**Kick-off: palletizing robot arm**

Small packing plants still stack cartons by hand at the end of the sealer. They buy through integrators and have one fitter, not a robot department. We want to offer them a floor-standing, four-axis palletizing robot arm, complete with a suction gripper for light cartons. We plan 300 a year.

What it must do:
- Carry 50 kg at the tool face, gripper included, at 2.15 m from its vertical axis.
- Place cartons with their tops anywhere from 250 mm to 1.5 m above the floor, at 1.2 to 1.8 m from that axis. The tool face stays level.
- Sweep 150° either way at 170°/s, and turn the tool 360° either way at 285°/s.
- With our gripper, hold a 10 kg carton, 300 mm high and at least 300 × 250 mm on top, at 5 m/s² sideways with a factor of 2. Cartons vary by up to 15 mm in height.
- Hold its load when the power fails.

What it must fit:
- Tool face to ISO 9409-1-100-6-M8, since integrators bring their own grippers.
- A 400 V control cabinet, supplied separately, and air at 0.6 MPa.
- 1.5 m square of floor, with anchors allowed.
- The plant's forklift, with forks 100 × 35 mm. No single lift over 500 kg.
- A fenced indoor cell at 5 to 40 °C, with cardboard dust.

After a motor change, the fitter must be able to reset any axis without measuring equipment.

Build cost is to stay under €17,000 without the cabinet.

We have machining, sheet metal, welding, painting and assembly in house. Outside, we can call on foundries for iron, steel and light metals, forges, extruders, plastics and rubber moulders, gear cutters, heat treaters, spring makers, electronics assemblers and the usual stockists.

---

**Reach, height and a level tool**

Two links must put a tool 2.15 m from the vertical axis and still work close in. I set the shoulder 180 mm forward of the waist and the tool axis 210 mm beyond the wrist pivot. With links of 900 and 950 mm and 145° between them, shoulder to pivot is 1,764 mm, so the reach is 180 + 1,764 + 210 = 2,154 mm.

The cups hang 473 mm below the pivot. A carton top at 1.5 m therefore needs the pivot at 1,973 mm. With the base on the floor the shoulder is only 533 mm up, and a stack 1.8 m out would need 2,015 mm between shoulder and pivot. The arm gives at most about 1,800. A stand 697 mm high puts the shoulder at 1,230 mm. At the four corners of the stacking zone the lower arm then lies 17° to 98° above level and the forearm 2° to 88° below it, inside their ranges of 0° to 125° and 19° up to 113° down.

A driven wrist could keep the tool level, but it costs a fifth motor, brake and reducer, and puts their weight at the far end. Two passive rods do the job: one from turret to a plate on the elbow axis, one from that plate to the wrist. The cost target settles it. The rods also carry the tool's overhang, so the arm drives feel the payload as if it hung at the pivot.

The elbow motor could sit at the shoulder and work through a crank and drive rod. That takes 35 kg of motor and reducer off the elbow, worth 35.4 × 9.81 × 0.9 = 313 N m at the shoulder, but adds a crank, a rod and their bearings. By my estimate the shoulder can just afford the load, so the motor goes on the elbow.

**Four drives**

One 17 N m servo serves waist, shoulder and elbow: one spare for the fitter, one price to negotiate. With 85% efficiency:

- Shoulder, 162:1: 17 × 162 × 0.85 = 2,341 N m. The payload alone takes 50 × 9.81 × 1.764 = 865 N m. With the arm's weight I estimate 2,310 at full reach. At 99% of the rating, an estimate can't show that the motor holds it. Nothing is left to accelerate on continuously; the 5,500 N m peak does that, and the controller must slow the arm there.
- Elbow, 111:1: 1,600 N m, against 50 × 9.81 × 0.95 = 466 for the payload.
- Waist, 99.8:1 overall: 1,443 N m. Swinging 50 kg at 10 m/s² takes 50 × 2.15 × 10 = 1,075. The arm's own inertia roughly doubles that, within the 3,400 peak.
- Tool, 81:1 on a 750 W servo: 165 N m.

At the speeds asked, the waist motor turns at 2,830 rpm and the tool motor at 3,850, under their limit of 4,000. Each cycloidal reducer brings its own main bearings, so no driven axis needs a separate pair. At the elbow, eleven M12 bolts at 72 kN pass 11 × 72 × 0.15 × 0.046 = 5.5 kN m by friction, over the 3.8 kN m peak.

The waist motor stands 130 mm off the axis and drives a hollow reducer through a 32/98 gear pair. A motor on the axis would be simpler, but it would block the way for the harness.

**Keeping the rods away from dead centre**

A parallelogram loses its grip when crank and link line up. The front crank stands at 33°, so the forearm is stopped at 19° up. The rear crank stands at 147° and the lower arm works back to 125°.

The forearm's up and down stops bear on the elbow plate, so the rear rod must hold that plate against the elbow drive. With the lower arm right back, its lever is 275 × sin 22° = 103 mm, and 3,800 N m becomes 37 kN. The rod is also bowed to clear the shoulder reducer, so that force bends it. It is therefore ductile iron, 62 × 40 mm, at an estimated 240 MPa against 370. Its roller bearings have a static rating of 67 kN, 1.8 times the load. The upper rod sees far less and can be aluminium.

**Links at 300 a year**

The main links are hollow, with bearing seats, motor seats and stop lugs at odd angles. Welding them means many pieces and distortion to machine out; pressure-die tooling won't pay at 300 a year. Sand casting suits the volume; the foundries have still to quote. It asks for draft, openings that support the cores and 3 mm of stock on machined faces.

Base and turret are cast iron, since their weight sits low. The lower arm, forearm, elbow plate and wrist are A356. In iron the lower arm, about 28 kg, would gain 47 kg, or 47 × 9.81 × 0.43 = 198 N m, and the shoulder would be over its rating.

The stand is 70 × 4 mm square tube, welded, with its top milled afterwards. With its weight over the middle, the robot's 648 kg resist tipping with 6.36 × 0.345 = 2.2 kN m about the sole centres. Outriggers on the two working sides put feet 790 mm out and raise that to 5.0. The shoulder's peak is 5.5, so the floor anchors remain necessary. The arm unbolts from the stand, which should keep each lift under 500 kg, and has a fork pocket on each side of the turret.

Someone will try to lift it with its stand, so pockets, plates and screws are sized for all 648 kg. A jolt that doubles the weight puts 6.36 kN on each fork. With the fork hard against the outer wall, the pocket's top bends over 38 mm: 6.36 × 38 = 242 N m. At 8 mm thick it sees 103 MPa, or 206 if only half its length bears, and the steel yields at 235; a 4 mm tube would see about 480. The 15 mm plates see less than the pockets, and their screws some 13 kN each, against 72 kN of preload. Each pocket is welded from two angles folded from 8 mm sheet. A sign on top of it still forbids that lift, which is over the 500 kg allowed.

**Leads, air and a tool that turns twice round**

Ten leads, a bundle of about 36 mm, rise through a 50 mm acetal-lined tube in the waist. Below it lies a slack turn, so the twist spreads over 0.9 m. Conduits loop past the shoulder and elbow, and the leads for the tool run inside the forearm.

A loose hose loop would snag over 720° of tool rotation, and a rotary union with slip rings costs more than I want to spend. Instead, hose and switch lead are taped to a steel band, coiled like a clock spring in a tray. It lies in 5.8 turns; wound tight I expect about 6.9, and against the tray's wall 4.75, just over one turn in hand each way.

**Holding a carton**

Board leaks, so I count on 30 kPa. A cup sealing on 29 mm holds 19.8 N, and 36 hold 713 N. Sideways acceleration decides, because it peels the outer row. At 5 m/s² a 10 kg carton tilts with 10 × 5 × 0.15 = 7.5 N m. Along the rows that puts up to 5.4 N on an outer cup, but across the diagonal 7.0 N on a corner cup. With 2.7 N of weight, the factor there is 2.0. The cups hang on four sprung guide rods with 20 mm of float.

**Assembly and service**

The stand is welded, machined and painted; then come base, waist reducer, turret, shoulder and lower arm. The forearm is built on the bench with its drive and elbow plate. Wrist, rods, harness and gripper follow. The waist motor lifts out with its pinion. Waist, shoulder and elbow each have a pair of reamed holes that a gauge pin lines up, which resets the zero. The tool axis has two radial holes, one 55 mm above the other. Its gauge is a steel bar with two 6 mm pins, which stand out 8 and 27 mm; the fitter lets it down inside the hose tray's rim and pushes it home. Both gauges are to come in the box with the robot.

**Check against the brief**

- 50 kg at 2.15 m: reach met, 2,154 mm. Shoulder torque to be tested; the estimate is 99% of the rating, before the stops are strengthened.
- Stacking zone with a level tool: met.
- Waist ±150° at 170°/s: met with the present stops, whose buffers touch at 152°; to be checked again with the stronger ones.
- Tool ±360° at 285°/s: speed met; the coiled hose is to be tested.
- Carton at 5 m/s²: not shown. At a corner cup 19.8 / 9.7 = 2.04 is barely over the factor of 2, on an assumed 30 kPa and 29 mm; real board to be tested for both, and if they fall short, the cups must be spread wider.
- 15 mm height variation: met, 20 mm.
- Holding without power: missed for the carton, for want of an air tank. Every motor has a brake, and the air valve is open without power, so the ejectors keep pulling while there is air; to be tested at full reach. A power cut stops the compressor too, so an air tank behind a non-return valve must feed them until the carton has been taken off; its size has to be worked out, and it needs a hand valve to vent it, or the hoses stay under pressure when the fitter shuts off the plant's air.
- Tool face: six M8 on a 100 mm circle, a 63 mm recess and an 8 mm pin hole; met.
- Cabinet and air: 400 V motors, met. The ejectors want the full 0.6 MPa, so the loss in filter, valve and hose has to be worked out.
- Floor space: met by the robot, 1,267 mm each way; the air tank has still to be placed.
- Forks and lifts: pockets are 134 × 42 mm inside, met. The stand takes about 174 of the 648 kg, which leaves an estimated 474 for the arm with its gripper, to be weighed with the stronger stops; if that passes 500, the gripper must come off for the lift.
- Dust and temperature: joints and bearings are sealed; to be tested.
- Resetting an axis: the holes are there, but the gauge pin and the two-pin gauge have still to be drawn.
- Build cost: not costed; parts, castings and labour must be priced against the €17,000 before release.

There are four weak spots, and I accept only the second as it is. The shoulder has no continuous reserve at full reach; its torque must be worked out again from weighed parts before I release it. The gripper is meant for light cartons only; heavy ones need a wider one. The stops take drive torque, not a crash at full speed, after which sleeve, ring and screw are renewed. Stops, lugs, elbow plate and the rear rod with its bearings must arrest the loaded arm even then. That need is missed: their strength and the buffers' stroke have to be worked out, and the waist's lugs may have to move to keep its 150°. The shoulder's last 2,341 − 2,310 = 31 N m bear only 31 / (9.81 × 0.9) = 3.5 kg more at the elbow; if these parts gain more than that, or the weighed arm takes more than 2,341 N m, its reducer needs a higher ratio. If a drive fails, the brakes alone stop the arm, at an estimated 14 m/s², which can shake a carton off. The cell's fence must stop one thrown at the tool's top speed. That is missed too: its height and strength have to be worked out.

I have yet to bring the air tank, the stronger stops and both gauges into the model below, and I won't release it without them. The fence stands outside it, but must be settled before the first robot runs.

design.py (build123d, millimetres) builds the pieces and their assembly, and ends with product, the parts list, where each made piece names the folder of its shop programs. Its other words: bodies: what moves as one, the first standing still; joins: how the copies of a body hold; joints: a tree, each at 0 in the pose drawn; stops: copies that meet at the end of a range; loops: pins that close a linkage; couples: gears, screws, belts and cables; springs: their two ends; cables: drawn only; order: each copy with the way it comes from, and how far; show: about six seconds of the product at work; stands: false if it is held, hung or bolted down; mounted: what a wall, door or bench holds; yearly: how many are made in a year; spec: the ratings, loads, sizes and flows of such a product; drives: what moves each axis; tools: tool points with their payload; unit: two parts of one bought reducer or screw; tolerances: datums, sizes and fits that matter, by piece. Part 1 of 5:

FILE: design.py
"""Four-axis palletizing robot, 50 kg at 2.15 m, on a welded stand, with a suction-cup gripper.

The arm points along +x. Arms, rods and the elbow plate are drawn lying down: x along the link,
z along its joint axes, toward the side on which the motors stand (the near side, -y of the product).
"""
import math
from functools import cache
from typing import NamedTuple

from build123d import *


# ---- Axes and pose
STAND_H = 697
TURRET_Z = STAND_H + 238
SHOULDER_X, SHOULDER_H = 180, 295
LOWER_L, LOWER_ANGLE = 900, 107
FORE_L, FORE_ANGLE = 950, 5.5
WRIST_X = 210
REAR_CRANK, REAR_CRANK_ANGLE = 275, 147
FRONT_CRANK, FRONT_CRANK_ANGLE = 325, 33

# ---- Shop sizes
DRAFT = 1.5
STOCK = 3  # left on cast faces that are machined
PLAY, WIDE_PLAY = 0.04, 0.09  # off a spigot that slides into its pilot bore; the wide one in milled pilots over 100
TIGHT = 0.015  # on a shaft that takes a bearing
PRESS, WIDE_PRESS = 0.04, 0.06  # on a ground pin or tube that is pressed into its hole; the wide one in holes over 40
END_PLAY = 0.3  # at a ring that must not be clamped
LEAD = 0.8  # chamfer at the mouth of a seat
EDGE = 0.5  # break on a cut edge that a hand meets
DOWEL_POSITION = 0.04  # zone for the hole of a joint's diamond pin, from its pilot
DRILL_POINT = 140
CORD, GROOVE_W, GROOVE_DEPTH = 2, 2.7, 1.5  # static O-rings, ISO 3601-2
COVER_T = 2


class Thread(NamedTuple):
    pitch: float
    clearance: float
    head: float
    key: float


M = {3: Thread(0.5, 3.4, 5.5, 2.5), 4: Thread(0.7, 4.5, 7, 3), 5: Thread(0.8, 5.5, 8.5, 4), 6: Thread(1, 6.6, 10, 5),
     8: Thread(1.25, 9, 13, 6), 10: Thread(1.5, 11, 16, 8), 12: Thread(1.75, 13.5, 18, 10), 16: Thread(2, 18, 24, 14)}


# ---- Bought drives
class Servo(NamedTuple):
    frame: float
    corner: float  # across the flange's corners
    flange_t: float
    pilot: float
    pilot_l: float
    circle: float
    m: int
    shaft: float
    shaft_l: float
    key: float
    stator_l: float
    brake_l: float
    encoder: float
    encoder_l: float
    torque: float  # rated, N m


class Reducer(NamedTuple):
    """Lengths count from the face of the case's flange that is screwed down."""
    flange: float
    flange_t: float
    spigot: float
    spigot_l: float
    circle: float
    bolts: int
    m: int
    nose_l: float
    carrier: float
    out: float
    out_circle: float
    out_bolts: int
    out_m: int
    dowel: float
    bore: float
    motor: float  # back to the motor's flange
    ratio: float
    seal: float  # the O-ring in the output face, inside its screws
    input_screw: int


BIG_SERVO = Servo(130, 165, 14, 110, 5, 145, 8, 22, 57, 6, 150, 62, 92, 33, 17)
SMALL_SERVO = Servo(80, 106, 8, 70, 3, 90, 6, 19, 35, 6, 95, 33, 62, 22, 2.39)
J1 = Reducer(324, 16, 282, 80, 304, 16, 10, 0, 248, 30, 230, 13, 12, 12, 90, 0, 33.6, 208, 0)
J2 = Reducer(295, 25, 250, 50, 274, 16, 12, 14, 200, 56, 165, 16, 12, 12, 40, 130, 162, 120, 65)
J3 = Reducer(244, 20, 200, 45, 224, 12, 10, 12, 150, 44, 92, 12, 12, 10, 40, 74, 111, 66, 25)
J4 = Reducer(147, 15, 108, 28, 135, 12, 6, 6, 80, 27, 48, 7, 8, 6, 24, 73, 81, 29, 40)
POWER_PLUG, SIGNAL_PLUG, PLUG_H, PLUG_L = 23, 17, 32, 45  # M23 and M17 angle plugs
GEAR_MODULE, PINION_TEETH, GEAR_TEETH = 2, 32, 98
GEAR_Z, GEAR_W, GEAR_WEB, GEAR_BORE, GEAR_CIRCLE, BACKLASH = 8, 20, 14, 80, 104, 0.08
J1_MOTOR_R, J1_MOTOR_ANGLE, J1_MOTOR_Z = GEAR_MODULE * (PINION_TEETH + GEAR_TEETH) / 2, 200, 133
MOTOR_WALL, MOTOR_TAP = 22, 13  # the motor's screws end blind, short of the grease
BOLT_WASHER = 13, 30, 6  # hardened; 72 kN of preload put 130 MPa on the aluminium
PRESSURE_RING = 60, 113, 10  # the elbow's bolts stand too close for such washers; 150 MPa, and 5400 N m by friction
GREASE_M, SMALL_GREASE_M = 10, 6  # each reducer has plugs on its motor's side and a drain beyond its output
ZERO_PIN, SMALL_ZERO_PIN = 10, 6  # a gauge pin through a pair of holes sets an axis's zero
# The stops take the drives' torque on their rings; after a crash at speed, sleeve, ring and screw are renewed.
BUFFER_D, STOP_L = 52, 40
STOP_D, STOP_FOOT_D, STOP_FOOT_T, STOP_GRIP, STOP_TAP = 32, 44, 4, 24, 34  # the steel core of a buffer, on an M16 screw
STOP_SPIGOT, STOP_SPIGOT_L = 24, 6  # takes the shear off the screw

# ---- Stand
STAND_W, TOP_T, TOP_HOLE = 670, 20, 300
TOP_SKIM = 1  # milled off under the base's feet after welding
POST, POST_WALL, POST_CORNER, LOW_RAIL_Z = 70, 4, 8, 115
SOLE, SOLE_T, SOLE_AT = 200, 12, 345
GUSSET_W, GUSSET_H, GUSSET_T, GUSSET_KNEE, GUSSET_TIP = 100, 400, 10, 110, 20
GUSSET_HOLE, GUSSET_HOLE_Z = 14, (55, 165)
OUTRIGGER_W, OUTRIGGER_H, OUTRIGGER_Z = 30, 60, 78
OUTRIGGER_START, OUTRIGGER_END, OUTRIGGER_FOOT = 10, 487, 455  # from the post's face


# ---- Rod ends
class RodEnd(NamedTuple):
    """An overhung pin in its lug, and the eye that turns on it."""
    lug_y: float  # the lug's near face
    lug_t: float
    pin: float  # in the lug
    seat: float  # the eye's bore
    lip: float
    lip_d: float


# The forearm's stops bear on the elbow plate, so the rear rod takes the elbow's 3800 N m: 37 kN with the lower arm right back.
# That is 1.8 times under its roller bearings' static rating of 67 kN, and puts 120 MPa on the edge of a lug and 240 on a pin.
ROD_BEARING, REAR_BEARING, REAR_RING_W = (25, 52, 15), (30, 55, 34), 33  # two 6205 in an eye of the upper rod, one SL045006-PP in the rear rod's
FRONT_END = RodEnd(60, 36, ROD_BEARING[0], ROD_BEARING[1], 6, 46)
REAR_END = RodEnd(22, 50, 42, REAR_BEARING[1], 4.5, 48)
PIN_HEAD, PIN_HEAD_T = 62, 3
LUG_D, LUG_GAP = 82, 2
EYE_D, EYE_W, EYE_CIRCLE = 86, 44, 68
WASHER_D, WASHER_T, CAP_T = 33, 6, 4

# ---- Base
FOOT, FOOT_T, FOOT_RELIEF, FOOT_PAD = 500, 35, 10, 130
SKIRT_W, SKIRT_GAP = 24, 3  # along both sides, between the feet
DATUM, DATUM_X, DATUM_Z, DATUM_PROUD, DATUM_PITCH = (72, 28), 188, 18, 3, 36  # a machined face with two threads, to line the robot up by
FOOT_BOLT, FOOT_SEAT = (215, 170), 32
FOOT_PIN, FOOT_PIN_L = 12, 24  # one round and one diamond pin, caught between blind holes
BASE_H, BASE_WALL = 208, 16
CONE_D, NECK_D, NECK_Z = 428, 332, 160
BOX_X, BOX_W, BOX_H = -395, 220, 150
BOX_WINDOW, BOX_SCREWS = (166, 88), (190, 112)
HATCH_X, HATCH_Y, HATCH_Z = -55, -212, 74
HATCH, HATCH_WINDOW, HATCH_SCREWS = (180, 66), (144, 44), (166, 48)
HATCH_TOP = HATCH_Z + HATCH[1] / 2 + 3  # of its pad
PANEL, PANEL_T, SOCKET_D, SOCKET_FLANGE, SOCKET_SCREWS, SOCKET_FLANGE_T = (212, 134), 4, 36, 44, 35, 3
POWER_FLANGE, POWER_SCREWS, POWER_CUTOUT = (140, 43), (130, 32), (112, 35)  # heavy-duty connector, housing size 24B
BOARD, BOARD_T, BOARD_HOLES, BOARD_PLUG_X, STANDOFF_D, STANDOFF_L = (124, 36), 1.6, (114, 26), -38, 4.2, 8
BOX_ROOF, CLAMP_X = 14, -277
J1_STOP_R, J1_STOP_ANGLE, J1_STOP_Z = 200, 167, 196
J1_ZERO_X, J1_DRAIN_R = -212, 80

# ---- Turret
TABLE_D, TABLE_T, TABLE_FALL, TABLE_BOSS_D, J1_BOSS_D = 450, 47, 6, 344, 168
WING_X, WING_L, WING_Y, WING_SCREW_PITCH, WING_SCREW_Z = -5, 220, 266, 70, 24
POCKET_W, POCKET_H, POCKET_WALL, POCKET_CORNER, POCKET_Z, POCKET_PLATE_T = 150, 58, 8, 16, 69, 15  # bear the stand too, though a sign forbids it
LIFT_SIGN, LIFT_SIGN_T = (180, 90), 1
UPRIGHT_NEAR, UPRIGHT_FAR = -70, 75
UPRIGHT_RINGS = [(UPRIGHT_NEAR, 122), (-15, 149), (0, 151), (UPRIGHT_FAR + STOCK, 149)]  # y, radius round the shoulder
GEAR_ROOM_D, GEAR_ROOM_H = 204, 34
TUBE_D, TUBE_BORE, TUBE_END, TUBE_TRACK, LINER_BORE = 64, 55, -120, 65, 50
LEG_FLOOR_Y, LEG_CLAMP_AT, LEG_BOND_AT = UPRIGHT_NEAR + 28, (8, 148), (60, 70)
LEG_SEAT, LEG_SEAT_Y = (76, 36), -55  # the lug under the clamp
LEG_WEB_THROAT, LEG_WEB_FOOT = (-33, 108, 18), 40  # a web with a round throat ties the leg's near wall to the motor boss
LEG_WEB_CLEAR, LEG_WEB_CLEAR_H = TUBE_D / 2 + 4, 82  # the leg's core keeps that web off the cable tube
J2_STOP_R, J2_STOP_ANGLES, J2_LUG_R = 182, ((-20, -13), (145, 152)), 20
J2_ZERO_R, J2_ZERO_ANGLE, J2_ZERO_LEAN = 178, 148, 125  # the holes line up with the lower arm right back
J2_BUFFER = (184, 12)
GLAND_AT, GLAND_ANGLE = (0, 212), 145  # the conduit's fitting on the far side
GLAND_PLATE_D, GLAND_PLATE_T, GLAND_SCREWS = 84, 4, [(60, 38), (60, 78)]  # from the fitting
GUIDE_RING_AT, GUIDE_RING_H, GUIDE_RING_BORE, GUIDE_RING_T = (-5, 206), 105, 44, 16  # the conduit glides through it, clear of the fork pocket
GUIDE_RING_FOOT, GUIDE_RING_PITCH = (64, 30, 8), 46

# ---- Lower arm; rows are x, front, rear, near, far
LOWER_Y, LOWER_PARTING, LOWER_WALL = 126, -20, 11
LOWER_ROWS = [(-40, -124, 120, -3, -158), (50, -138, 122, -3, -158), (140, -117, 103, -3, -158), (230, -101, 87, -3, -158),
              (320, -95, 84, -3, -155), (410, -92, 85, -3, -150), (500, -88, 88, -3, -145), (590, -80, 94, -3, -143),
              (680, -70, 107, -3, -142), (770, -61, 148, -3, -140), (860, -52, 146, -3, -106), (950, -40, 84, -3, -38)]
LOWER_FLOORS = [-47, -47, -37, -20, -14, -14, -14, -14, -14, -22, -48]  # inside of the near wall, with stock over both bolt seats
SHOULDER_D, ELBOW_D, DISC_T, DISC_SEAT = 276, 250, 44, 38
ELBOW_BOSS_D, ELBOW_BOSS_Z, ELBOW_POCKET, ELBOW_COVER_CIRCLE = 150, -115, 116, 134
COVER_COLLAR_D, COVER_COLLAR_H = 180, 36  # inside the far wall, round the elbow cover's recess
SCOOP_D = 206
PILOT_DEPTH = 5
WINDOWS, WINDOW, WINDOW_COVER, WINDOW_SCREWS = [(400, 0), (652, 15)], (58, 38), (90, 62), (76, 46)
LOWER_OUTLET, LOWER_OUTLET_Z, LOWER_OUTLET_ANGLE = (735, 10), -146, -58
HOLDER_AT, HOLDER_W, HOLDER_H, HOLDER_FOOT = (-62, -100), 22, 36, 8  # the conduit's holder at the open foot
LOWER_SLOT, LOWER_SLOT_AT, LOWER_SLOT_ANGLE = (52, 20), (82, -87), 40
LOWER_PAD, LOWER_PAD_X = (26, 88), 315
LOWER_BOND_Z = -126  # a boss for the earth lead, under the upper window
FOLD_STOP_R, FOLD_STOP_ANGLE, FOLD_BOSS_D, FOLD_BOSS_Z = 195, 125, 56, -50  # about the elbow; met with 27 degrees between the arms

# ---- Forearm; rows are x, belly, back, near, far
FORE_ROWS = [(40, -122, 125, 54, -50), (150, -70, 123, 54, -50), (260, -47, 118, 54, -50), (370, -37, 110, 54, -50),
             (480, -30, 102, 54, -50), (590, -28, 91, 54, -50), (700, -29, 78, 54, -50), (810, -32, 62, 54, -50), (920, -35, 35, 54, -50)]
FORE_WALL = 9
HUB_D, HUB_FAR, HUB_RIM, HUB_RECESS = 272, -54, 76, 216
J3_SEAT = -18
FORE_WINDOW_AT, FORE_WINDOW = (385, 37), (108, 50)
FORE_INLET, FORE_INLET_Z, FORE_INLET_ANGLE = (188, 22), 57, 132
FORE_BUFFER_R, FORE_BUFFER_Z, FORE_BUFFER_ANGLE = 156, -27, 225  # meets the elbow plate's stop 113 degrees down
UP_STOP_AT, UP_STOP_Z = (270, -18), -53  # meets the elbow plate's front crank 19 degrees up, 14 short of the upper rod's dead centre
FOLD_LUG_ANGLE, FOLD_LUG_TIP, FOLD_LUG_ROOT = 285, 40, (95, 125)
HORN_R, HORN_Z = (180, 210), -114  # the lug reaches over the elbow plate to the lower arm's buffer
FORE_CLAMP_AT, FORE_CLAMP_Z, FORE_EXIT = (812, 10), -32, (884, 60)
FORK_X, FORK_GAP, FORK_W, FORK_D = 862, 66, 126, 96
THROAT, THROAT_X, THROAT_FLARE = (54, 76), 846, 30  # the hollow at the fork's root, which passes the forearm's clamp
WRIST_SHAFT_D, WRIST_SEAT, WRIST_BEARING_W, WRIST_COVER_CIRCLE = 35, 62, 20, 78  # 3007-2RS bearings, greased for life
WRIST_COLLAR_D, TONGUE_RECESS = 43, 4
FITTING_BORE, FITTING_CIRCLE, FITTING_FLANGE, FITTING_FLANGE_T = 48, 64, 78, 5  # the bore passes an M23 angle plug
FITTING_D, FITTING_BEND, FITTING_L, FITTING_LIP = 46, 50, 175, 5  # its lip lines the bore
CONDUIT_D, CONDUIT_COLLAR_D = 34.5, 46  # divisible corrugated conduit NW29

# ---- Elbow plate, from its parting
PLATE_Y, PLATE_WEB = 66, (9, -6)
PLATE_HUB_D, PLATE_HUB_FAR, PLATE_LIP_D = 216, -46, 156
SLEEVE_D, PLATE_SEAT, PLATE_BEARING_W, RETAINER_CIRCLE = 130, 165, 18, 186  # two 61826 bearings
RETAINER_D, RETAINER_T = 204, 5
J3_STOP_R, J3_STOP_ANGLE = 178, 95
UP_PAD_ANGLE, UP_PAD_R, UP_PAD_SPAN = -43.5, 114, (212, 250)  # the face that the forearm's upward stop meets
FRONT_RIB_W, FRONT_RIB_H = 36, 26  # on the front crank's far side
STOP_RIB, STOP_RIB_H = [(90, 0, 42), (J3_STOP_R, 0, 25)], 28  # circles along the stop's radius
CRANK_SHOULDER = (240, -46, 22)  # the circles of the rear crank count along it
CRANK_RIB, CRANK_RIB_H = [(95, -64, 12), (170, -74, 10), (244, -55, 8), (REAR_CRANK, 0, -48), (216, 3, 6), (171, 48, 6), (95, 42, 12)], 18  # on its far side
CRANK_HEAD, CRANK_HEAD_H = [(209, -62, 10), (*CRANK_SHOULDER[:2], 19), (REAR_CRANK, 0, 34), (211, 42, 8)], 40  # on its near side
J3_ZERO_AT = (150, 60)  # the holes in plate and forearm line up with the forearm level

# ---- Rods
REAR_ROD_T, UPPER_ROD_T, ROD_WEB, EYE_CORE = 40, 34, 14, 38
REAR_ROD_W, REAR_ROD_FLANGE, REAR_ROD_BOW, REAR_ROD_BOW_R = 62, 16, (505, -490), 620
REAR_ROD_RIBS = (109, 85, 66)  # angles on the bow
UPPER_ROD_W, UPPER_ROD_RIBS = 42, (225, 475, 725)

# ---- Wrist, from its pivot
TONGUE_D, TONGUE_W, WRIST_LUG_T = 84, 60, 24
CUP_D, CUP_TOP, CUP_STEP = 174, 22, -48
CUP_BORE, TONGUE_ROOT_R, LUG_ROOT_R = 132, 8, 12  # the cup's wall leads the upper rod's pull from the lug to the tongue
LUG_FOOT = [(143, 49, -30), (160, 0, 16), (268, 0, 16), (291, 37, -20)]  # circles: the lug flares into the cup's rim
BARREL_D, BARREL_END, J4_SEAT = 162, -132, -105
RIM_D, RIM_L = 164, 26  # the barrel's milled end, which bears the coil's hub
ADAPTER_D, ADAPTER_T = 118, 10
VALVE_PAD_Y, VALVE_PAD_Z, VALVE_PAD_PITCH = -91, -14, 36
VALVE_PLATE_T, PORT_Z, PORT_OUT, REGULATOR_X, VALVE_X = 4, 15, 20, -98, -30
FLANGE_D, FLANGE_T, FLANGE_CIRCLE, FLANGE_RECESS = 125, 36, 100, 63  # ISO 9409-1-100-6-M8
J4_ZERO_Z = -92

# ---- Gripper, from the tool flange's face
TRAY_D, TRAY_H, TRAY_T, TRAY_CORNER = 336, 38, 2, 3
CARRIER_WAY, CARRIER_WAY_D = (-66, -78), 31
HOSE_D, SIGNAL_D, HOSE_SLEEVE_D = 8, 5, 16
# The slack for the flange's turn is carried like a clock's spring: hose and switch lead are taped, one over the other, to the outside of a steel band.
# It stands on edge under a lid, with one eye on the wrist's hub and one on the tray, and nothing else stands in its way.
# At 8.7 a layer its 4 m make 6.9 turns on the drum and 4.75 against the wall; it is drawn with 5.83, which leaves 390 degrees each way
BAND_T, BAND_W, BAND_Z, BAND_CURL, BAND_PIN = 0.4, 14, 0.5, 300, 7.1  # the pin in the tray is a round standoff M4
COIL_R, COIL_STEP, COIL_HALVES, COIL_START, COIL_END = 66, 8, 11, 180, 60  # half turns, clockwise, between two ends that are round the axis
TRAY_SLOT, TRAY_SLOT_W = (-100, -70), 10
DRUM_WALL, LID_Z, LID_T, LID_RIM, LID_GAP, LID_SLOT = 2.4, 16.5, 3, 8, 1.5, (120, 166)
HUB_TABS, TAB_W, TAB_T, TAB_LAP, TAB_RIB = (0, 120, 240), 20, 3, 11, (2.4, 7)  # the tabs count from the near side
COLUMN_D, COLUMN_FLANGE_T, COLUMN_END, COLUMN_CIRCLE, COLUMN_SPIGOT, COLUMN_BORE = 76, 12, -119, 60, 46, 34
CARRIER_T, GUIDES = 12, (196, 234)
GUIDE_D, GUIDE_COLLAR, FLOAT = 16, 21, 20
BUSH_D, BUSH_L, BUSH_FLANGE, BUSH_FLATS, BUSH_FLANGE_T, BUSH_CIRCLE, BUSH_GRIP = 28, 70, 48, 37, 6, 38, 1.9  # linear ball bushing LMK16LUU
GUIDE_WASHER = 9, 28, 3
SPRING_D, SPRING_WIRE, SPRING_L, SPRING_FREE, SPRING_COILS = 26, 2, 64, 84, 8
PAD, PAD_T, PAD_CORNER = (310, 280), 8, 8
MANIFOLD_W, MANIFOLD_H, MANIFOLD_R, MANIFOLD_L, MANIFOLD_X = 112, 42, 2, 192, 61
MANIFOLD_ROOM, MANIFOLD_ROOM_R = (88, 26), 4
MANIFOLD_SCREWS, END_CAP_SCREWS, END_CAP_T = (100, 140), (100, 26), 8
GASKET_T, GASKET_GAP = 1.5, 1.25
CUPS, CUP_PITCH, SUCKER_D, SUCKER_H = (3, 6), (37, 33), 32, 44
EJECTOR_Y, SWITCH_Y = 20, -65


# ---- Harness fittings
class Clamp(NamedTuple):
    """An elastomer clamp to DIN 3015-1; its bore is smaller than the bundle."""
    w: float
    h: float
    pitch: float
    bore: float


SERVO_LEAD_D, SMALL_LEAD_D, ENCODER_D, AIR_D, EARTH_D = 14, 11, 6, 10, 4  # screened robot cable, 4 x 2.5 or 4 x 0.75 mm2 with two pairs
TRUNK_CLAMP = Clamp(71, 58, 52, 35)  # group 5, on ten leads that pack to 35.6
ARM_CLAMP = Clamp(50, 36, 33, 20)  # group 3, on four leads that pack to 21
CLAMP_L, NUT_PLATE_T, COVER_PLATE_T = 30, 8, 3
HOSE_CLIP, LEAD_CLIP = 12, 16  # the bores of rubber-lined P-clips, on two leads that make 13 and 17
CLIP_WALL, CLIP_W, CLIP_T = 3, 12, 2.4


# ======================================================================== Drawing aids
WAYS = {"+X": (1, 0, 0), "-X": (-1, 0, 0), "+Y": (0, 1, 0), "-Y": (0, -1, 0), "+Z": (0, 0, 1), "-Z": (0, 0, -1)}
ON_FACE, IN_FACE = (Align.CENTER, Align.CENTER, Align.MIN), (Align.CENTER, Align.CENTER, Align.MAX)


def polar(r, angle, x=0, y=0):
    return x + r * math.cos(math.radians(angle)), y + r * math.sin(math.radians(angle))


def facing(x, y, z, out):
    """A place on a face; its z points out of the metal."""
    return Plane((x, y, z), x_dir=(0, 1, 0) if "X" in out else (1, 0, 0), z_dir=WAYS[out]).location


def sunk(places, depth):
    return [p * Pos(0, 0, -depth) for p in places]


def flipped(places):
    return [p * Rot(180, 0, 0) for p in places]


def ring(face, d, count, start=0, step=None):
    return [face * Pos(*polar(d / 2, start + k * (step or 360 / count))) for k in range(count)]


def corners(face, w, h):
    return [face * Pos(i * w / 2, j * h / 2) for i, j in ((1, 1), (-1, 1), (-1, -1), (1, -1))]


def belt(circles):
    """The outline of a belt laid anticlockwise round circles (x, y, r); a negative r bends it inward."""
    runs = []
    for (x0, y0, r0), (x1, y1, r1) in zip(circles, circles[1:] + circles[:1]):
        way = math.atan2(y1 - y0, x1 - x0) - math.asin((r1 - r0) / math.hypot(x1 - x0, y1 - y0))
        right = Vector(math.sin(way), -math.cos(way))
        runs.append((Vector(x0, y0) + right * r0, Vector(x1, y1) + right * r1))
    with BuildSketch() as outline:
        with BuildLine():
            for (a, b), (c, _) in zip(runs, runs[1:] + runs[:1]):
                Line(a, b)
                TangentArc(b, c, tangent=b - a)
        make_face()
    return outline.face()


def pad(w, h, r, x=0, y=0):
    return belt([(x + i * (w / 2 - r), y + j * (h / 2 - r), r) for i, j in ((1, 1), (-1, 1), (-1, -1), (1, -1))])


def disc(d, x=0, y=0):
    return Face(Wire.make_circle(d / 2, Plane((x, y, 0))))


def arc_slot(r, first, last, width, centre=(0, 0)):
    with BuildSketch() as slot:
        with BuildLine(mode=Mode.PRIVATE) as line:
            CenterArc(centre, r, first, last - first)
        SlotArc(line.edge(), width)
    return slot.face()


def slab(outline, below, above, edge=0, draft=DRAFT):
    """A cast plate: drafted both ways from its outline at z = 0, with rounded edges."""
    with BuildPart() as cast:
        for height in (above, -below):
            if height:
                half = Solid.extrude_taper(outline if outline.normal_at().Z > 0 else -outline, (0, 0, abs(height)), draft)
                if edge:
                    half = half.fillet(edge, half.faces().sort_by(Axis.Z)[-1].edges())
                add(half if height > 0 else half.mirror(Plane.XY))
    return cast.part


def drafted(width, height, draft=DRAFT):
    """What the draft leaves of a cast width at a height."""
    return round(width - 2 * height * math.tan(math.radians(draft)), 1)


def blend(radius):
    """Fillets the corners where the last feature has met the casting."""
    fillet(edges(Select.NEW), radius)


def turned(*profile):
    """A body of revolution about z from (diameter, z) or (diameter, z, corner radius) points."""
    with BuildPart() as body:
        with BuildSketch(Plane.XZ) as section:
            Polygon(*[(p[0] / 2, p[1]) for p in profile], align=None)
            for d, z, r in (p for p in profile if len(p) == 3):
                fillet(section.vertices().sort_by_distance((d / 2, z))[0], r)
        revolve()
    return body.part


def stepped(start, outside, inside=(), edge=LEAD):
    """The section of a turned piece from (diameter, up to z) steps; its outside corners are chamfered."""
    def run(steps):
        return [Vector(d / 2, z) for (d, top), bottom in zip(steps, [start] + [z for _, z in steps]) for z in (bottom, top)]

    points, section = run(outside) + run(inside or [(0, outside[-1][1])])[::-1], []
    for a, b, c in zip(points[-1:] + points, points, points[1:] + points[:1]):
        size = min(edge, (b - a).length / 4, (c - b).length / 4)
        convex = b.X and size > 0.05 and (b - a).cross(c - b).Z > 0
        section += [b + (a - b).normalized() * size, b + (c - b).normalized() * size] if convex else [b]
    return [(round(2 * p.X, 3), round(p.Y, 3)) for p in section]


def gear_outline(teeth):
    """Involute teeth, 20 degrees, the first on +x."""
    pitch_r, pressure = GEAR_MODULE * teeth / 2, math.radians(20)

    def half_angle(r):
        roll = math.acos(pitch_r * math.cos(pressure) / r)
        return math.degrees((math.pi * GEAR_MODULE / 2 - BACKLASH) / 2 / pitch_r + math.tan(pressure) - pressure - math.tan(roll) + roll)

    radii, step = [pitch_r + k * GEAR_MODULE for k in (-0.9, 0, 1)], 360 / teeth
    with BuildSketch() as outline:
        with BuildLine():
            for k in range(teeth):
                rising, falling = ([polar(r, k * step + side * half_angle(r)) for r in radii] for side in (-1, 1))
                ThreePointArc(*rising)
                Line(rising[-1], falling[-1])
                ThreePointArc(*falling)
                ThreePointArc(falling[0], polar(pitch_r - 1.25 * GEAR_MODULE, (k + 0.5) * step), polar(radii[0], (k + 1) * step - half_angle(radii[0])))
        make_face()
    return outline.face()


def beam(rows, parting, corner):
    """A box girder lofted through rows (x, y0, y1, z1, z0), drafted from the parting, with round corners."""
    lean, sections = math.tan(math.radians(DRAFT + 0.5)), []
    for x, y0, y1, z1, z0 in rows:
        mid = (z0 + z1) / 2 if parting is None else parting
        up, down = (z1 - mid) * lean, (mid - z0) * lean
        with BuildSketch(Plane.YZ.offset(x)) as section:
            Polygon((y1, mid), (y1 - up, z1), (y0 + up, z1), (y0, mid), (y0 + down, z0), (y1 - down, z0), align=None)
            levels = section.vertices().group_by(Axis.Y)
            fillet(levels[0] + levels[-1], corner)
        sections.append(section.sketch.face())
    with BuildPart() as girder:
        loft(sections)
    return girder.part


class Cut(NamedTuple):
    """A machined feature at each of its places."""
    how: str  # face, pocket, seat (a fitting bore), spigot, slot, lead (a bore's chamfer), rim (an outline's), edge (a straight one's), drill, counterbore, ream or tap
    at: list
    size: float | tuple  # a diameter, or (width, height); an edge's length along x, with the metal toward +y
    depth: float = 0
    above: float = 0  # stock over the place, which is cleared too
    cored: float = 0  # the hole that is there already
    through: bool = False
    point: float = 0  # the cone that a twist drill leaves in a counterbore's floor
    arc: tuple = ()  # a slot's radius round its place, and its first and last angle
    corner: float = 10  # of an oblong
    span: float = 360  # of a round rim, evenly about its place's x


def tap_drill(m):
    return round((m - M[m].pitch) * 10 + 0.01) / 10


def edge_break(cut):
    """The groove that a chamfer mill's point runs along a rim or an edge."""
    def vee(at):
        return (at - 2 * EDGE, EDGE), (at + 2 * EDGE, -3 * EDGE), (at + 6 * EDGE, EDGE)

    with BuildPart() as chip:
        if cut.how == "edge":
            with BuildSketch(Plane.YZ):
                Polygon(*vee(-4 * EDGE), align=None)
            extrude(amount=cut.size / 2, both=True)
        elif isinstance(cut.size, tuple):
            with BuildSketch(Plane.XZ) as section:
                Polygon(*vee(cut.size[0] / 2), align=None)
            sweep(section.sketch, pad(*cut.size, cut.corner).outer_wire())
        else:
            with BuildSketch(Plane.XZ.rotated((0, 0, -cut.span / 2))) as section:
                Polygon(*vee(cut.size / 2), align=None)
            revolve(section.sketch, revolution_arc=cut.span)
    return chip.part


def cutter_shape(cut):
    d, top = cut.size, cut.above
    if cut.how in ("rim", "edge"):
        return edge_break(cut)
    if isinstance(d, tuple):
        return Solid.extrude(pad(*d, cut.corner).moved(Pos(0, 0, -cut.depth)), (0, 0, cut.depth + top))
    if cut.how == "slot":
        return Solid.extrude(arc_slot(*cut.arc, d), (0, 0, -cut.depth))
    if cut.how == "spigot":
        return turned((d - 2 * LEAD, 0), (d, -LEAD), (d, -cut.depth), (d + 4 * STOCK, -cut.depth), (d + 4 * STOCK, 0))
    wall = [(d, top), (d, -cut.depth), (0, -cut.depth - cut.point)]
    if cut.how == "lead":
        wall = [(d + 2 * LEAD, 0), (d, -LEAD), (0, -LEAD)]
    elif cut.how == "seat":
        wall[:1] = [(d + 2 * LEAD, 0), (d, -LEAD)]
    elif cut.how in ("tap", "ream") and not cut.through:
        pilot, run_out = (tap_drill(d), 3 * M[d].pitch) if cut.how == "tap" else (d - 0.1, 2)
        point = pilot / 2 / math.tan(math.radians(DRILL_POINT / 2))
        wall[2:] = [(pilot, -cut.depth), (pilot, -cut.depth - run_out), (0, -cut.depth - run_out - point)]
    return turned((0, wall[0][1]), *wall)


def machine(cuts):
    """Takes the listed features off the part that is being built."""
    add([shape.moved(place) for cut in cuts for shape in [cutter_shape(cut)] for place in cut.at], mode=Mode.SUBTRACT)


def holes(at, m, depth, above=0):
    return Cut("drill", at, M[m].clearance, depth, above, through=True)


def tapped(at, m, depth, through=False):
    return Cut("tap", at, m, depth, through=through)


def both_sides(thickness, place=Pos(0, 0)):
    """The same place on the upper and the lower face of a plate."""
    return [place * Pos(0, 0, thickness), place * Rot(0, 180, 0)]


def broken_edges(run, thickness):
    """Both edges of a plate along an anticlockwise run of its corners."""
    lines = [(Vector(a), Vector(b) - Vector(a)) for a, b in zip(run, run[1:])]
    return [Cut("edge", both_sides(thickness, Plane(start + way / 2, x_dir=way).location), way.length + 4 * EDGE) for start, way in lines]


def output_places(face, reducer, start=0):
    """The dowel and the screws on a reducer's output face."""
    dowel, *screws = ring(face, reducer.out_circle, reducer.out_bolts, start)
    return [dowel], screws


def motor_seat(face, servo, plug_circle, plug):
    """Pilot, screws and two grease plugs in the wall that bears a servo. The pilot is bored from inside, in line with the reducer's seat."""
    cored = servo.pilot - 4 * STOCK
    return [Cut("seat", flipped(sunk([face], MOTOR_WALL)), servo.pilot, MOTOR_WALL + STOCK + 1, cored=cored, through=True),
            Cut("pocket", [face], servo.pilot - 0.5, 5, cored=cored), Cut("lead", [face], servo.pilot),
            tapped(ring(face, servo.circle, 4, 45), servo.m, MOTOR_TAP),
            tapped(ring(face, plug_circle, 2, 90), plug, MOTOR_WALL, True)]


def stop_seats(at, depth=STOP_TAP, through=False, point=0):
    """The pilot and the thread for a stop's sleeve."""
    return [Cut("counterbore", at, STOP_SPIGOT, STOP_SPIGOT_L + 0.5, point=point), tapped(at, 16, depth, through)]


def clamp_screws(face, clamp):
    return [face * Pos(0, k * clamp.pitch / 2) for k in (-1, 1)]


def cast_rim(at, d, height, draft=DRAFT, **words):
    """The broken edge of a round cast boss that is faced at a height over its widest place."""
    return Cut("rim", at, drafted(d, height, draft), **words)


def lug_edges(near, end):
    """Both rims of a rod lug that is drafted from its near face."""
    return [cast_rim([near], LUG_D, STOCK), cast_rim(flipped(sunk([near], end.lug_t)), LUG_D, end.lug_t + STOCK)]


def lug_cuts(near, end, bored_from_far=True):
    """Both faces and the pin's bore of a rod lug; the pin goes in from the near face."""
    far = near * Pos(0, 0, -end.lug_t) * Rot(180, 0, 0)
    bore = Cut("seat" if end is REAR_END else "ream", [far if bored_from_far else near], end.pin, end.lug_t + STOCK + 1, through=True)
    return [Cut("pocket", [near, far], LUG_D + 2, above=STOCK + 1), bore] + [Cut("lead", [near], end.pin)] * (end is REAR_END and bored_from_far)


REAR_PIN = polar(REAR_CRANK, REAR_CRANK_ANGLE)
FRONT_PIN = polar(FRONT_CRANK, FRONT_CRANK_ANGLE)
UPRIGHT = Rot(90, 0, 0)  # stands a lying outline up in the arm's plane


def upright(shape, y=0):
    return shape.moved(Pos(0, y, 0) * UPRIGHT)


def raised(shape, z, x=0, y=0):
    return shape.moved(Pos(x, y, z))


# ======================================================================== Base
BASE_TOP = facing(0, 0, BASE_H, "+Z")
BASE_REAR = facing(BOX_X, 0, (BOX_H + FOOT_RELIEF) / 2, "-X")
BASE_HATCH = facing(HATCH_X, HATCH_Y, HATCH_Z, "-Y")
BASE_DATUM = facing(DATUM_X, -FOOT / 2 - DATUM_PROUD, DATUM_Z, "-Y")
BASE_BOLTS = corners(Pos(0, 0, FOOT_SEAT), 2 * FOOT_BOLT[0], 2 * FOOT_BOLT[1]) + corners(Pos(0, 0, FOOT_SEAT), 2 * FOOT_BOLT[1], 2 * FOOT_BOLT[0])
BASE_FEET = corners(facing(0, 0, 0, "-Z"), FOOT - FOOT_PAD, FOOT - FOOT_PAD)
BASE_DOWELS = corners(facing(0, 0, 0, "-Z"), 2 * FOOT_BOLT[0], 2 * FOOT_BOLT[0])[::2]
BASE_BUFFERS = [Pos(*polar(J1_STOP_R, side * J1_STOP_ANGLE), J1_STOP_Z) for side in (1, -1)]
J1_CASE_SCREWS = ring(BASE_TOP, J1.circle, J1.bolts, 180 / J1.bolts)
CLAMP_SCREWS = clamp_screws(Pos(CLAMP_X, 0, BOX_H), TRUNK_CLAMP)
BASE_BOND = BASE_REAR * Pos(BOX_SCREWS[0] / 2, 0)
BASE_HOLES = [holes(corners(Pos(0, 0, FOOT_T), 200, FOOT - 22), 6, FOOT_T),  # for the hold-down screws
              holes(CLAMP_SCREWS, 6, BOX_ROOF + 1)]
BASE_CUTS = [
    Cut("face", BASE_FEET, (FOOT_PAD + 2, FOOT_PAD + 2), above=STOCK + 1),
    Cut("ream", BASE_DOWELS, FOOT_PIN, 16),
    Cut("face", [BASE_TOP], NECK_D + 2, above=STOCK + 1, cored=J1.spigot - 2 * STOCK),
    Cut("seat", [BASE_TOP], J1.spigot, BASE_H - NECK_Z + 8, cored=J1.spigot - 2 * STOCK, through=True),
    tapped(J1_CASE_SCREWS, 10, 22),
    Cut("counterbore", BASE_BUFFERS, 50, 0, STOCK + 1), *stop_seats(BASE_BUFFERS), Cut("ream", [Pos(J1_ZERO_X, 0, BOX_H)], ZERO_PIN, 7),
    Cut("counterbore", BASE_BOLTS, 32, 0, FOOT_T - FOOT_SEAT + 1), holes([p * Pos(0, 0, -FOOT_SEAT) * Rot(180, 0, 0) for p in BASE_BOLTS], 16, FOOT_T + 1),
]
BASE_WALLS = [Cut("face", [BASE_REAR], (BOX_W + 20, BOX_H + 10), above=6), Cut("face", [BASE_HATCH], (HATCH[0] + 40, HATCH[1] + 8), above=6),
              Cut("face", [BASE_DATUM], (DATUM[0] + 24, DATUM[1] + 8), above=6)]
BASE_EDGES = [Cut("rim", [BASE_TOP], NECK_D - 3), Cut("rim", BASE_FEET, 2 * (drafted(FOOT_PAD, FOOT_RELIEF),), corner=25), cast_rim(BASE_BUFFERS, STOP_FOOT_D + 2, 10),
              Cut("edge", [facing(BOX_X, 0, FOOT_RELIEF, "-Z") * Rot(0, 0, -90)], BOX_W + 10), Cut("edge", [Pos(HATCH_X, HATCH_Y, HATCH_TOP)], HATCH[0] + 16)]
BASE_WALL_TAPS = [tapped([*corners(BASE_REAR, *BOX_SCREWS), BASE_BOND], 6, 12), tapped(corners(BASE_HATCH, *HATCH_SCREWS), 5, 10),
                  tapped([BASE_DATUM * Pos(k * DATUM_PITCH / 2, 0) for k in (-1, 1)], 8, 12)]


@cache
def base_body():
    """The base as it is moulded, parted under the foot plate."""
    with BuildPart() as base:
        add(raised(slab(pad(FOOT, FOOT, 25), 0, FOOT_T - FOOT_RELIEF, 4), FOOT_RELIEF))
        with Locations(*corners(Pos(0, 0, FOOT_RELIEF), FOOT - FOOT_PAD, FOOT - FOOT_PAD)):
            add(slab(pad(FOOT_PAD, FOOT_PAD, 25), FOOT_RELIEF + STOCK, 0))
        add(turned((0, FOOT_RELIEF), (CONE_D + 8, FOOT_RELIEF), (CONE_D + 6, FOOT_T - 5), (NECK_D, NECK_Z, 40), (NECK_D - 3, BASE_H + STOCK), (0, BASE_H + STOCK)))
        blend(12)
        with Locations([(0, k * (FOOT - SKIRT_W) / 2, FOOT_RELIEF) for k in (-1, 1)]):
            add(slab(pad(FOOT - FOOT_PAD, SKIRT_W, 4), FOOT_RELIEF - SKIRT_GAP, 0))
        below = FOOT_RELIEF - DATUM_Z + DATUM[1] / 2
        add(raised(slab(pad(DATUM[0], 2 * (DATUM_PROUD + STOCK), 2, DATUM_X, -FOOT / 2), below, DATUM[1] - below), FOOT_RELIEF))
        box_l = -BOX_X - 100
        add(raised(slab(pad(box_l, BOX_W + 6, 12, BOX_X - 5.5 + box_l / 2), 0, BOX_H - FOOT_RELIEF, 6), FOOT_RELIEF))
        blend(5)
        add(raised(slab(pad(HATCH[0] + 14, 130, 6, HATCH_X, HATCH_Y + 60), 0, HATCH_TOP - FOOT_T + 5, 2), FOOT_T - 5))
        for place in BASE_BUFFERS:
            (x, y, _), lug_z = place.position, 100
            add(raised(slab(belt([(x, y, 26), (0.75 * x, 0.75 * y, 26)]), 0, J1_STOP_Z - 2 - lug_z, 3), lug_z))
            add(raised(slab(disc(46, x, y), 0, 10 + STOCK), J1_STOP_Z - 10))
    return base.part


@cache
def base_room():
    """The cored hollow: cone, connector box and battery room"""
    mouth, bore = CONE_D - 2 * BASE_WALL - 4, J1.spigot - 2 * STOCK
    with BuildPart() as room:
        add(turned((0, -35), (mouth - 36, -35), (mouth - 30, FOOT_RELIEF), (mouth - 30, FOOT_T - 8), (mouth - 4, FOOT_T + 8, 8), (NECK_D - 2 * BASE_WALL + 12, NECK_Z - 22, 20),
                   (bore, NECK_Z + 4), (bore, BASE_H + STOCK), (bore - 4, BASE_H + 35), (0, BASE_H + 35)))
        with BuildSketch(Plane.YZ.offset(BOX_X + 22)):
            with Locations((0, BASE_REAR.position.Z)):
                RectangleRounded(BOX_W - 2 * BASE_WALL, BOX_H - FOOT_RELIEF - 2 * BOX_ROOF, 12)
        extrude(amount=-BOX_X - 22 - 100)
        with BuildSketch(Plane(BASE_REAR).offset(12)):
            RectangleRounded(*BOX_WINDOW, 10)
        extrude(amount=-40)
        with BuildSketch(Plane(BASE_HATCH).offset(10)):
            RectangleRounded(*HATCH_WINDOW, 8)
        extrude(amount=-40)
        with BuildSketch(Plane(BASE_HATCH).offset(-18)):
            RectangleRounded(HATCH[0] - 14, HATCH[1] - 12, 8)
        extrude(amount=-110)
    return room.part


def make_base():
    with BuildPart() as base:
        add(base_body())
        add(base_room(), mode=Mode.SUBTRACT)
        machine(BASE_HOLES + BASE_CUTS + BASE_WALLS + BASE_WALL_TAPS)
        machine(BASE_EDGES)
    return base.part


# ======================================================================== Turret
J1_MOTOR_XY = polar(J1_MOTOR_R, J1_MOTOR_ANGLE)
TURRET_UNDER = facing(0, 0, 0, "-Z")
J1_MOTOR_FACE = facing(*J1_MOTOR_XY, J1_MOTOR_Z, "+Z")
J2_CASE_FACE = facing(SHOULDER_X, UPRIGHT_FAR, SHOULDER_H, "+Y")
J2_MOTOR_FACE = facing(SHOULDER_X, UPRIGHT_FAR - J2.motor, SHOULDER_H, "-Y")
ANCHOR = SHOULDER_X + REAR_PIN[0], SHOULDER_H + REAR_PIN[1]
ANCHOR_FACE = facing(ANCHOR[0], REAR_END.lug_y, ANCHOR[1], "-Y")
J1_OUT_ANGLES = J1_MOTOR_ANGLE + 36, 24  # first and step: the ring leaves a gap for the pinion
J1_DOWEL, *J1_OUT_SCREWS = [p * Rot(180, 0, 0) for p in ring(Pos(0, 0, 0), J1.out_circle, J1.out_bolts, *J1_OUT_ANGLES)]
J1_PLUGS = [facing(x, y, TABLE_T, "+Z") for x, y in ((20, -86), (-28, 84))]
TABLE_HOLES = corners(facing(0, 0, TABLE_T, "+Z"), 280, 300)  # for the hold-down screws
J1_STRIKER = facing(J1_STOP_R, 0, 5, "-Z")
WING_FACES = [facing(WING_X, -WING_Y, WING_SCREW_Z, "-Y"), facing(WING_X, WING_Y, WING_SCREW_Z, "+Y")]
WING_SCREWS = [face * Pos(k * WING_SCREW_PITCH, 0) for face in WING_FACES for k in (-1, 0, 1)]
J2_CASE_SCREWS = ring(J2_CASE_FACE, J2.circle, J2.bolts, 180 / J2.bolts)
GLAND_FACE = facing(GLAND_AT[0], UPRIGHT_FAR + STOCK, GLAND_AT[1], "+Y")
GUIDE_RING_SEAT = Pos(GUIDE_RING_AT[0], 0, TABLE_T) * Rot(-math.degrees(math.atan(TABLE_FALL / (WING_Y + STOCK))), 0, 0) * Pos(0, GUIDE_RING_AT[1])
GUIDE_RING_SCREWS = [Pos(k * GUIDE_RING_PITCH / 2, 0) for k in (-1, 1)]
LEG_CLAMP_FACE = facing(LEG_CLAMP_AT[0], -TRUNK_CLAMP.h / 2, LEG_CLAMP_AT[1], "+Y") * Rot(0, 0, -90)
LEG_BOND = facing(LEG_BOND_AT[0], UPRIGHT_FAR + STOCK, LEG_BOND_AT[1], "+Y")
J2_LUG_END = LOWER_Y - 10
J2_ZERO = polar(J2_ZERO_R, J2_ZERO_ANGLE, SHOULDER_X, SHOULDER_H)
PINION_BEARING, PINION_BEARING_Z, PINION_CORE = (50, 80, 16), 50, 66  # 6010-2RS: sealed, since it stands over the gear room's grease
J1_MOTOR_PAD = Cut("face", [J1_MOTOR_FACE], (176, 176), above=STOCK + 4)

TURRET_CUTS = [
    Cut("face", [TURRET_UNDER], TABLE_BOSS_D + 4, above=STOCK + 1, cored=GEAR_ROOM_D - 2 * STOCK),
    Cut("seat", [TURRET_UNDER], GEAR_ROOM_D, GEAR_ROOM_H - STOCK - 1, cored=GEAR_ROOM_D - 2 * STOCK),
    Cut("pocket", [TURRET_UNDER * Pos(0, 0, -GEAR_ROOM_H)], TUBE_D + 14, above=STOCK + 1),
    Cut("seat", [TURRET_UNDER * Pos(0, 0, -GEAR_ROOM_H)], TUBE_D, TABLE_T + 6 - GEAR_ROOM_H, through=True),
    tapped(J1_OUT_SCREWS, 12, 24), Cut("ream", [J1_DOWEL], J1.dowel, 14),
    Cut("counterbore", [J1_STRIKER], STOP_FOOT_D + 2, 0, 5), *stop_seats([J1_STRIKER]),
    Cut("ream", [facing(J1_ZERO_X, 0, 0, "-Z")], ZERO_PIN, TABLE_T + 5, through=True),
    Cut("ream", [facing(J2_ZERO[0], J2_LUG_END, J2_ZERO[1], "+Y")], ZERO_PIN, J2_LUG_END - REAR_END.lug_y, through=True),
    Cut("seat", [J1_MOTOR_FACE], BIG_SERVO.pilot, 8, STOCK + 4, cored=PINION_CORE),
    Cut("seat", sunk([J1_MOTOR_FACE], 8), PINION_BEARING[1], J1_MOTOR_Z - 8 - PINION_BEARING_Z + END_PLAY, cored=PINION_CORE),
    Cut("pocket", sunk([J1_MOTOR_FACE], J1_MOTOR_Z - PINION_BEARING_Z), PINION_CORE + 2 * STOCK, PINION_BEARING_Z - GEAR_ROOM_H + 2, cored=PINION_CORE),
    tapped(ring(J1_MOTOR_FACE, BIG_SERVO.circle, 4), 8, MOTOR_TAP),
    Cut("pocket", [J2_CASE_FACE], J2.flange + 9, above=STOCK + 1, cored=J2.spigot - 2 * STOCK),
    Cut("seat", [J2_CASE_FACE], J2.spigot, J2.spigot_l + 5, cored=J2.spigot - 30),
    tapped(J2_CASE_SCREWS, 12, 23), tapped([GLAND_FACE * Pos(*at) for at in GLAND_SCREWS], 6, 14),
    Cut("pocket", [J2_MOTOR_FACE], 186, above=STOCK + 1, cored=BIG_SERVO.pilot - 4 * STOCK),
    *motor_seat(J2_MOTOR_FACE, BIG_SERVO, 160, GREASE_M),
    *lug_cuts(ANCHOR_FACE, REAR_END),
    Cut("face", WING_FACES, (WING_L + 30, 56), above=STOCK + 1), tapped(WING_SCREWS, 12, 23),
]
TURRET_EDGES = [Cut("rim", [TURRET_UNDER], TABLE_BOSS_D), *lug_edges(ANCHOR_FACE, REAR_END)]
TURRET_HOLES = [holes(TABLE_HOLES, 6, TABLE_T), tapped(J1_PLUGS, GREASE_M, TABLE_T - GEAR_ROOM_H + STOCK + 1, True),
                tapped(clamp_screws(LEG_CLAMP_FACE, TRUNK_CLAMP), 6, 17), tapped([LEG_BOND], 6, 12), tapped([GUIDE_RING_SEAT * p for p in GUIDE_RING_SCREWS], 6, 15)]


def anchor_outline(grow=0):
    return belt([(*ANCHOR, LUG_D / 2 - 3 + grow), (62, 300, 34 + grow), (110, 375, 34 + grow)])


def motor_boss_outline():
    """Hollowed under the rear rod's anchor, where no cutter reaches from above"""
    mx, my = J1_MOTOR_XY
    return belt([(mx, my, J1_BOSS_D / 2), (mx + 71, 0, 14), (mx + 40, my + 73, -16), (mx - 7, my + 57, 28), (mx - 65, 0, 20)])


@cache
def turret_body():
    """The turret as it is moulded, parted in the arm's middle plane."""
    wing_y = WING_Y + STOCK
    with BuildPart() as turret:
        with BuildSketch(Plane.XY.offset(-10)) as plan:
            Circle(TABLE_D / 2)
            for side in (0, 180):
                with Locations(Pos(WING_X, 0) * Rot(0, 0, side)):
                    Trapezoid(WING_L + 28, wing_y, 87, align=(Align.CENTER, Align.MIN))
            fillet(plan.vertices().filter_by(lambda v: 100 < abs(v.Y) < WING_Y), 30)
        extrude(amount=70)
        with BuildSketch(Plane.YZ):
            Polygon((0, 2), (wing_y, 8), (wing_y, TABLE_T - TABLE_FALL), (0, TABLE_T), (-wing_y, TABLE_T - TABLE_FALL), (-wing_y, 8), align=None)
        extrude(amount=TABLE_D, both=True, mode=Mode.INTERSECT)
        add(turned((0, -STOCK), (TABLE_BOSS_D, -STOCK), (TABLE_BOSS_D, 10), (0, 10)))

        # Upright with the shoulder's ring, two stop lugs and the rear rod's anchor
        with BuildPart():
            for (y0, r0), (y1, r1) in zip(UPRIGHT_RINGS, UPRIGHT_RINGS[1:]):
                loft([upright(belt([(SHOULDER_X, SHOULDER_H, r), (12, 200, leg), (8, 42, leg), (186, 42, leg)]), y)
                      for y, r, leg in ((y0, r0, 26 - abs(y0) / 30), (y1, r1, 26 - abs(y1) / 30))], ruled=True)
        for first, last in J2_STOP_ANGLES:
            spots = (J2_STOP_R - 6, first), (J2_STOP_R + 2, first), (J2_STOP_R + 2, last), (J2_STOP_R - 6, last)
            add(upright(slab(belt([(*polar(*spot, SHOULDER_X, SHOULDER_H), J2_LUG_R) for spot in spots]), J2_LUG_END - 60, 0, 4), 60))
        rib = [*((J2_STOP_R - 2, angle, J2_LUG_R + 9) for angle in J2_STOP_ANGLES[0]), (118, 0, 20), (120, -50, 20)]
        add(upright(slab(belt([(*polar(r, angle, SHOULDER_X, SHOULDER_H), corner) for r, angle, corner in rib]), 68, 0, 4)))
        add(upright(slab(anchor_outline(), REAR_END.lug_t - 4, 0, 3), REAR_END.lug_y + 2))
        blend(2.5)
        add(upright(slab(disc(LUG_D, *ANCHOR), REAR_END.lug_t + 2 * STOCK, 0), REAR_END.lug_y - STOCK))

        # Motor boss, its top sloping from the parting
        with BuildPart():
            extrude(raised(motor_boss_outline(), 20), J1_MOTOR_Z, dir=(0, 0, 1))
            with BuildSketch(Plane.YZ):
                Polygon((150, 0), (150, J1_MOTOR_Z + 2), (0, J1_MOTOR_Z + 6), (-150, J1_MOTOR_Z + 2), (-150, 0), align=None)
            extrude(amount=TABLE_D, both=True, mode=Mode.INTERSECT)
        blend(8)
        x, z, r = LEG_WEB_THROAT
        web = belt([(x - r + 4, LEG_WEB_FOOT, 4), (x + r + 6, LEG_WEB_FOOT, 4), (x + r + 6, z + 4, 4), (x, z, -r), (x - r - 6, z + 4, 4)])
        add(upright(slab(web, 0, -UPRIGHT_NEAR)))
        add(upright(slab(pad(*LEG_SEAT, 6, *LEG_CLAMP_AT), 0, -LEG_SEAT_Y, 3)))

        # Motor recess and the panels between the ribs of the near wall
        panels = [pad(80, 110, 8, 43, 112), belt([(134, 65, 8), (182, 65, 8), (222, 152, 8), (134, 152, 8)]), belt([(14, 190, 8), (76, 190, 8), (52, 236, 8)])]
        for outline, depth in [(disc(200, SHOULDER_X, SHOULDER_H), 15 - STOCK), *((panel, 13) for panel in panels)]:
            add(upright(slab(outline, depth + 1, 0, 3, 8), UPRIGHT_NEAR - 1), mode=Mode.SUBTRACT)
    return turret.part


@cache
def turret_rooms():
    """The cored hollows: waist gears, shoulder reducer, and the leg on each side of its rib"""
    gear, bore, pilot, floor = GEAR_ROOM_D - 2 * STOCK, J2.spigot - 2 * STOCK, BIG_SERVO.pilot - 4 * STOCK, -J2.motor + MOTOR_WALL
    with BuildPart() as gears:
        add(turned((0, -STOCK), (gear, -STOCK), (gear - 2, GEAR_ROOM_H - STOCK), (0, GEAR_ROOM_H - STOCK)))
        with Locations((*J1_MOTOR_XY, 5)):
            Cylinder(38, GEAR_ROOM_H - 5, align=ON_FACE)
            Cylinder(PINION_CORE / 2, J1_MOTOR_Z + 5, align=ON_FACE)
    with BuildPart() as shoulder:
        with Locations(J2_CASE_FACE):
            add(turned((0, 30), (bore - 4, 30), (bore, STOCK), (bore, -J2.spigot_l), (bore - 24, -J2.spigot_l - 8), (bore - 30, floor, 12), (pilot, floor),
                       (pilot, -J2.motor - STOCK), (pilot - 4, -J2.motor - 35), (0, -J2.motor - 35)))
    with BuildPart() as front:
        add(upright(slab(belt([(84, 53, 12), (170, 53, 12), (200, 128, 12), (84, 150, 12)]), 140, 0, draft=1.1), LEG_FLOOR_Y))
        with BuildSketch(Plane.YZ.offset(170)):
            with Locations((14, 86)):
                SlotOverall(62, 32, rotation=40)
        extrude(amount=90)
    with BuildPart() as rear:
        add(upright(slab(pad(72, 203, 12, 12, 148.5), 140, 0, draft=1.1), LEG_FLOOR_Y))
        add(upright(slab(pad(LEG_WEB_CLEAR, LEG_WEB_CLEAR_H, 12, -LEG_WEB_CLEAR / 2, TABLE_T + LEG_WEB_CLEAR_H / 2), 2 - LEG_FLOOR_Y, 0, draft=1.1), LEG_FLOOR_Y))
        add(upright(slab(pad(30, LEG_SEAT[1] + 6, 4, LEG_CLAMP_AT[0] - LEG_SEAT[0] / 2 + 12, LEG_CLAMP_AT[1]), TRUNK_CLAMP.h, 0, draft=1.1), -TRUNK_CLAMP.h / 2))
        add(upright(slab(pad(100, LEG_SEAT[1], 4, *LEG_CLAMP_AT), -TRUNK_CLAMP.h / 2 - LEG_FLOOR_Y, 0), LEG_FLOOR_Y), mode=Mode.SUBTRACT)  # the clamp's seat
    return [gears.part, shoulder.part, front.part, rear.part]


def make_turret():
    with BuildPart() as turret:
        add(turret_body())
        add(turret_rooms(), mode=Mode.SUBTRACT)
        machine([*TURRET_HOLES, J1_MOTOR_PAD, *TURRET_CUTS])
        machine(TURRET_EDGES)
    return turret.part


# ======================================================================== Lower arm
def fitting_screws(face):
    return [face * Pos(*polar(FITTING_CIRCLE / 2, angle)) for angle in (70, 110, 250, 290)]


SHOULDER_FACE, ELBOW_FACE = Pos(0, 0, 0), Pos(LOWER_L, 0, 0)
J2_DOWEL, J2_OUT_SCREWS = output_places(SHOULDER_FACE * Pos(0, 0, -PILOT_DEPTH), J2)
J3_DOWEL, J3_OUT_SCREWS = output_places(ELBOW_FACE * Pos(0, 0, -PILOT_DEPTH), J3)
J2_HEADS, J3_HEADS = ([p * Pos(0, 0, PILOT_DEPTH - DISC_SEAT) * Rot(180, 0, 0) for p in screws] for screws in (J2_OUT_SCREWS, J3_OUT_SCREWS))
WINDOW_FACES = [Pos(x, y, 0) for x, y in WINDOWS]
WINDOW_TAPS = [p for face in WINDOW_FACES for p in corners(face, *WINDOW_SCREWS)]
ELBOW_COVER_FACE = facing(LOWER_L, 0, ELBOW_BOSS_Z, "-Z")
OUTLET_FACE = Pos(*LOWER_OUTLET, LOWER_OUTLET_Z) * Rot(0, 0, LOWER_OUTLET_ANGLE) * Rot(180, 0, 0)
HOLDER_FACE = facing(*HOLDER_AT, -DISC_T, "-Z")
LOWER_BUFFERS = [Pos(*J2_BUFFER), Pos(*polar(FOLD_STOP_R, FOLD_STOP_ANGLE, LOWER_L))]
RING_SEAT = facing(LOWER_L, 0, -DISC_SEAT, "-Z")
J2_DRAIN = facing(0, 0, -DISC_SEAT - STOCK, "-Z")
LOWER_BOND = Pos(*WINDOWS[1], LOWER_BOND_Z)
LOWER_HOLES = [holes([p for x, y in WINDOWS for p in corners(facing(x, y, -155, "-Z"), 38, 20)], 6, 30),  # drains, which take the hold-down screws
               tapped(flipped(sunk([LOWER_BOND], 18)), 6, 18, True)]
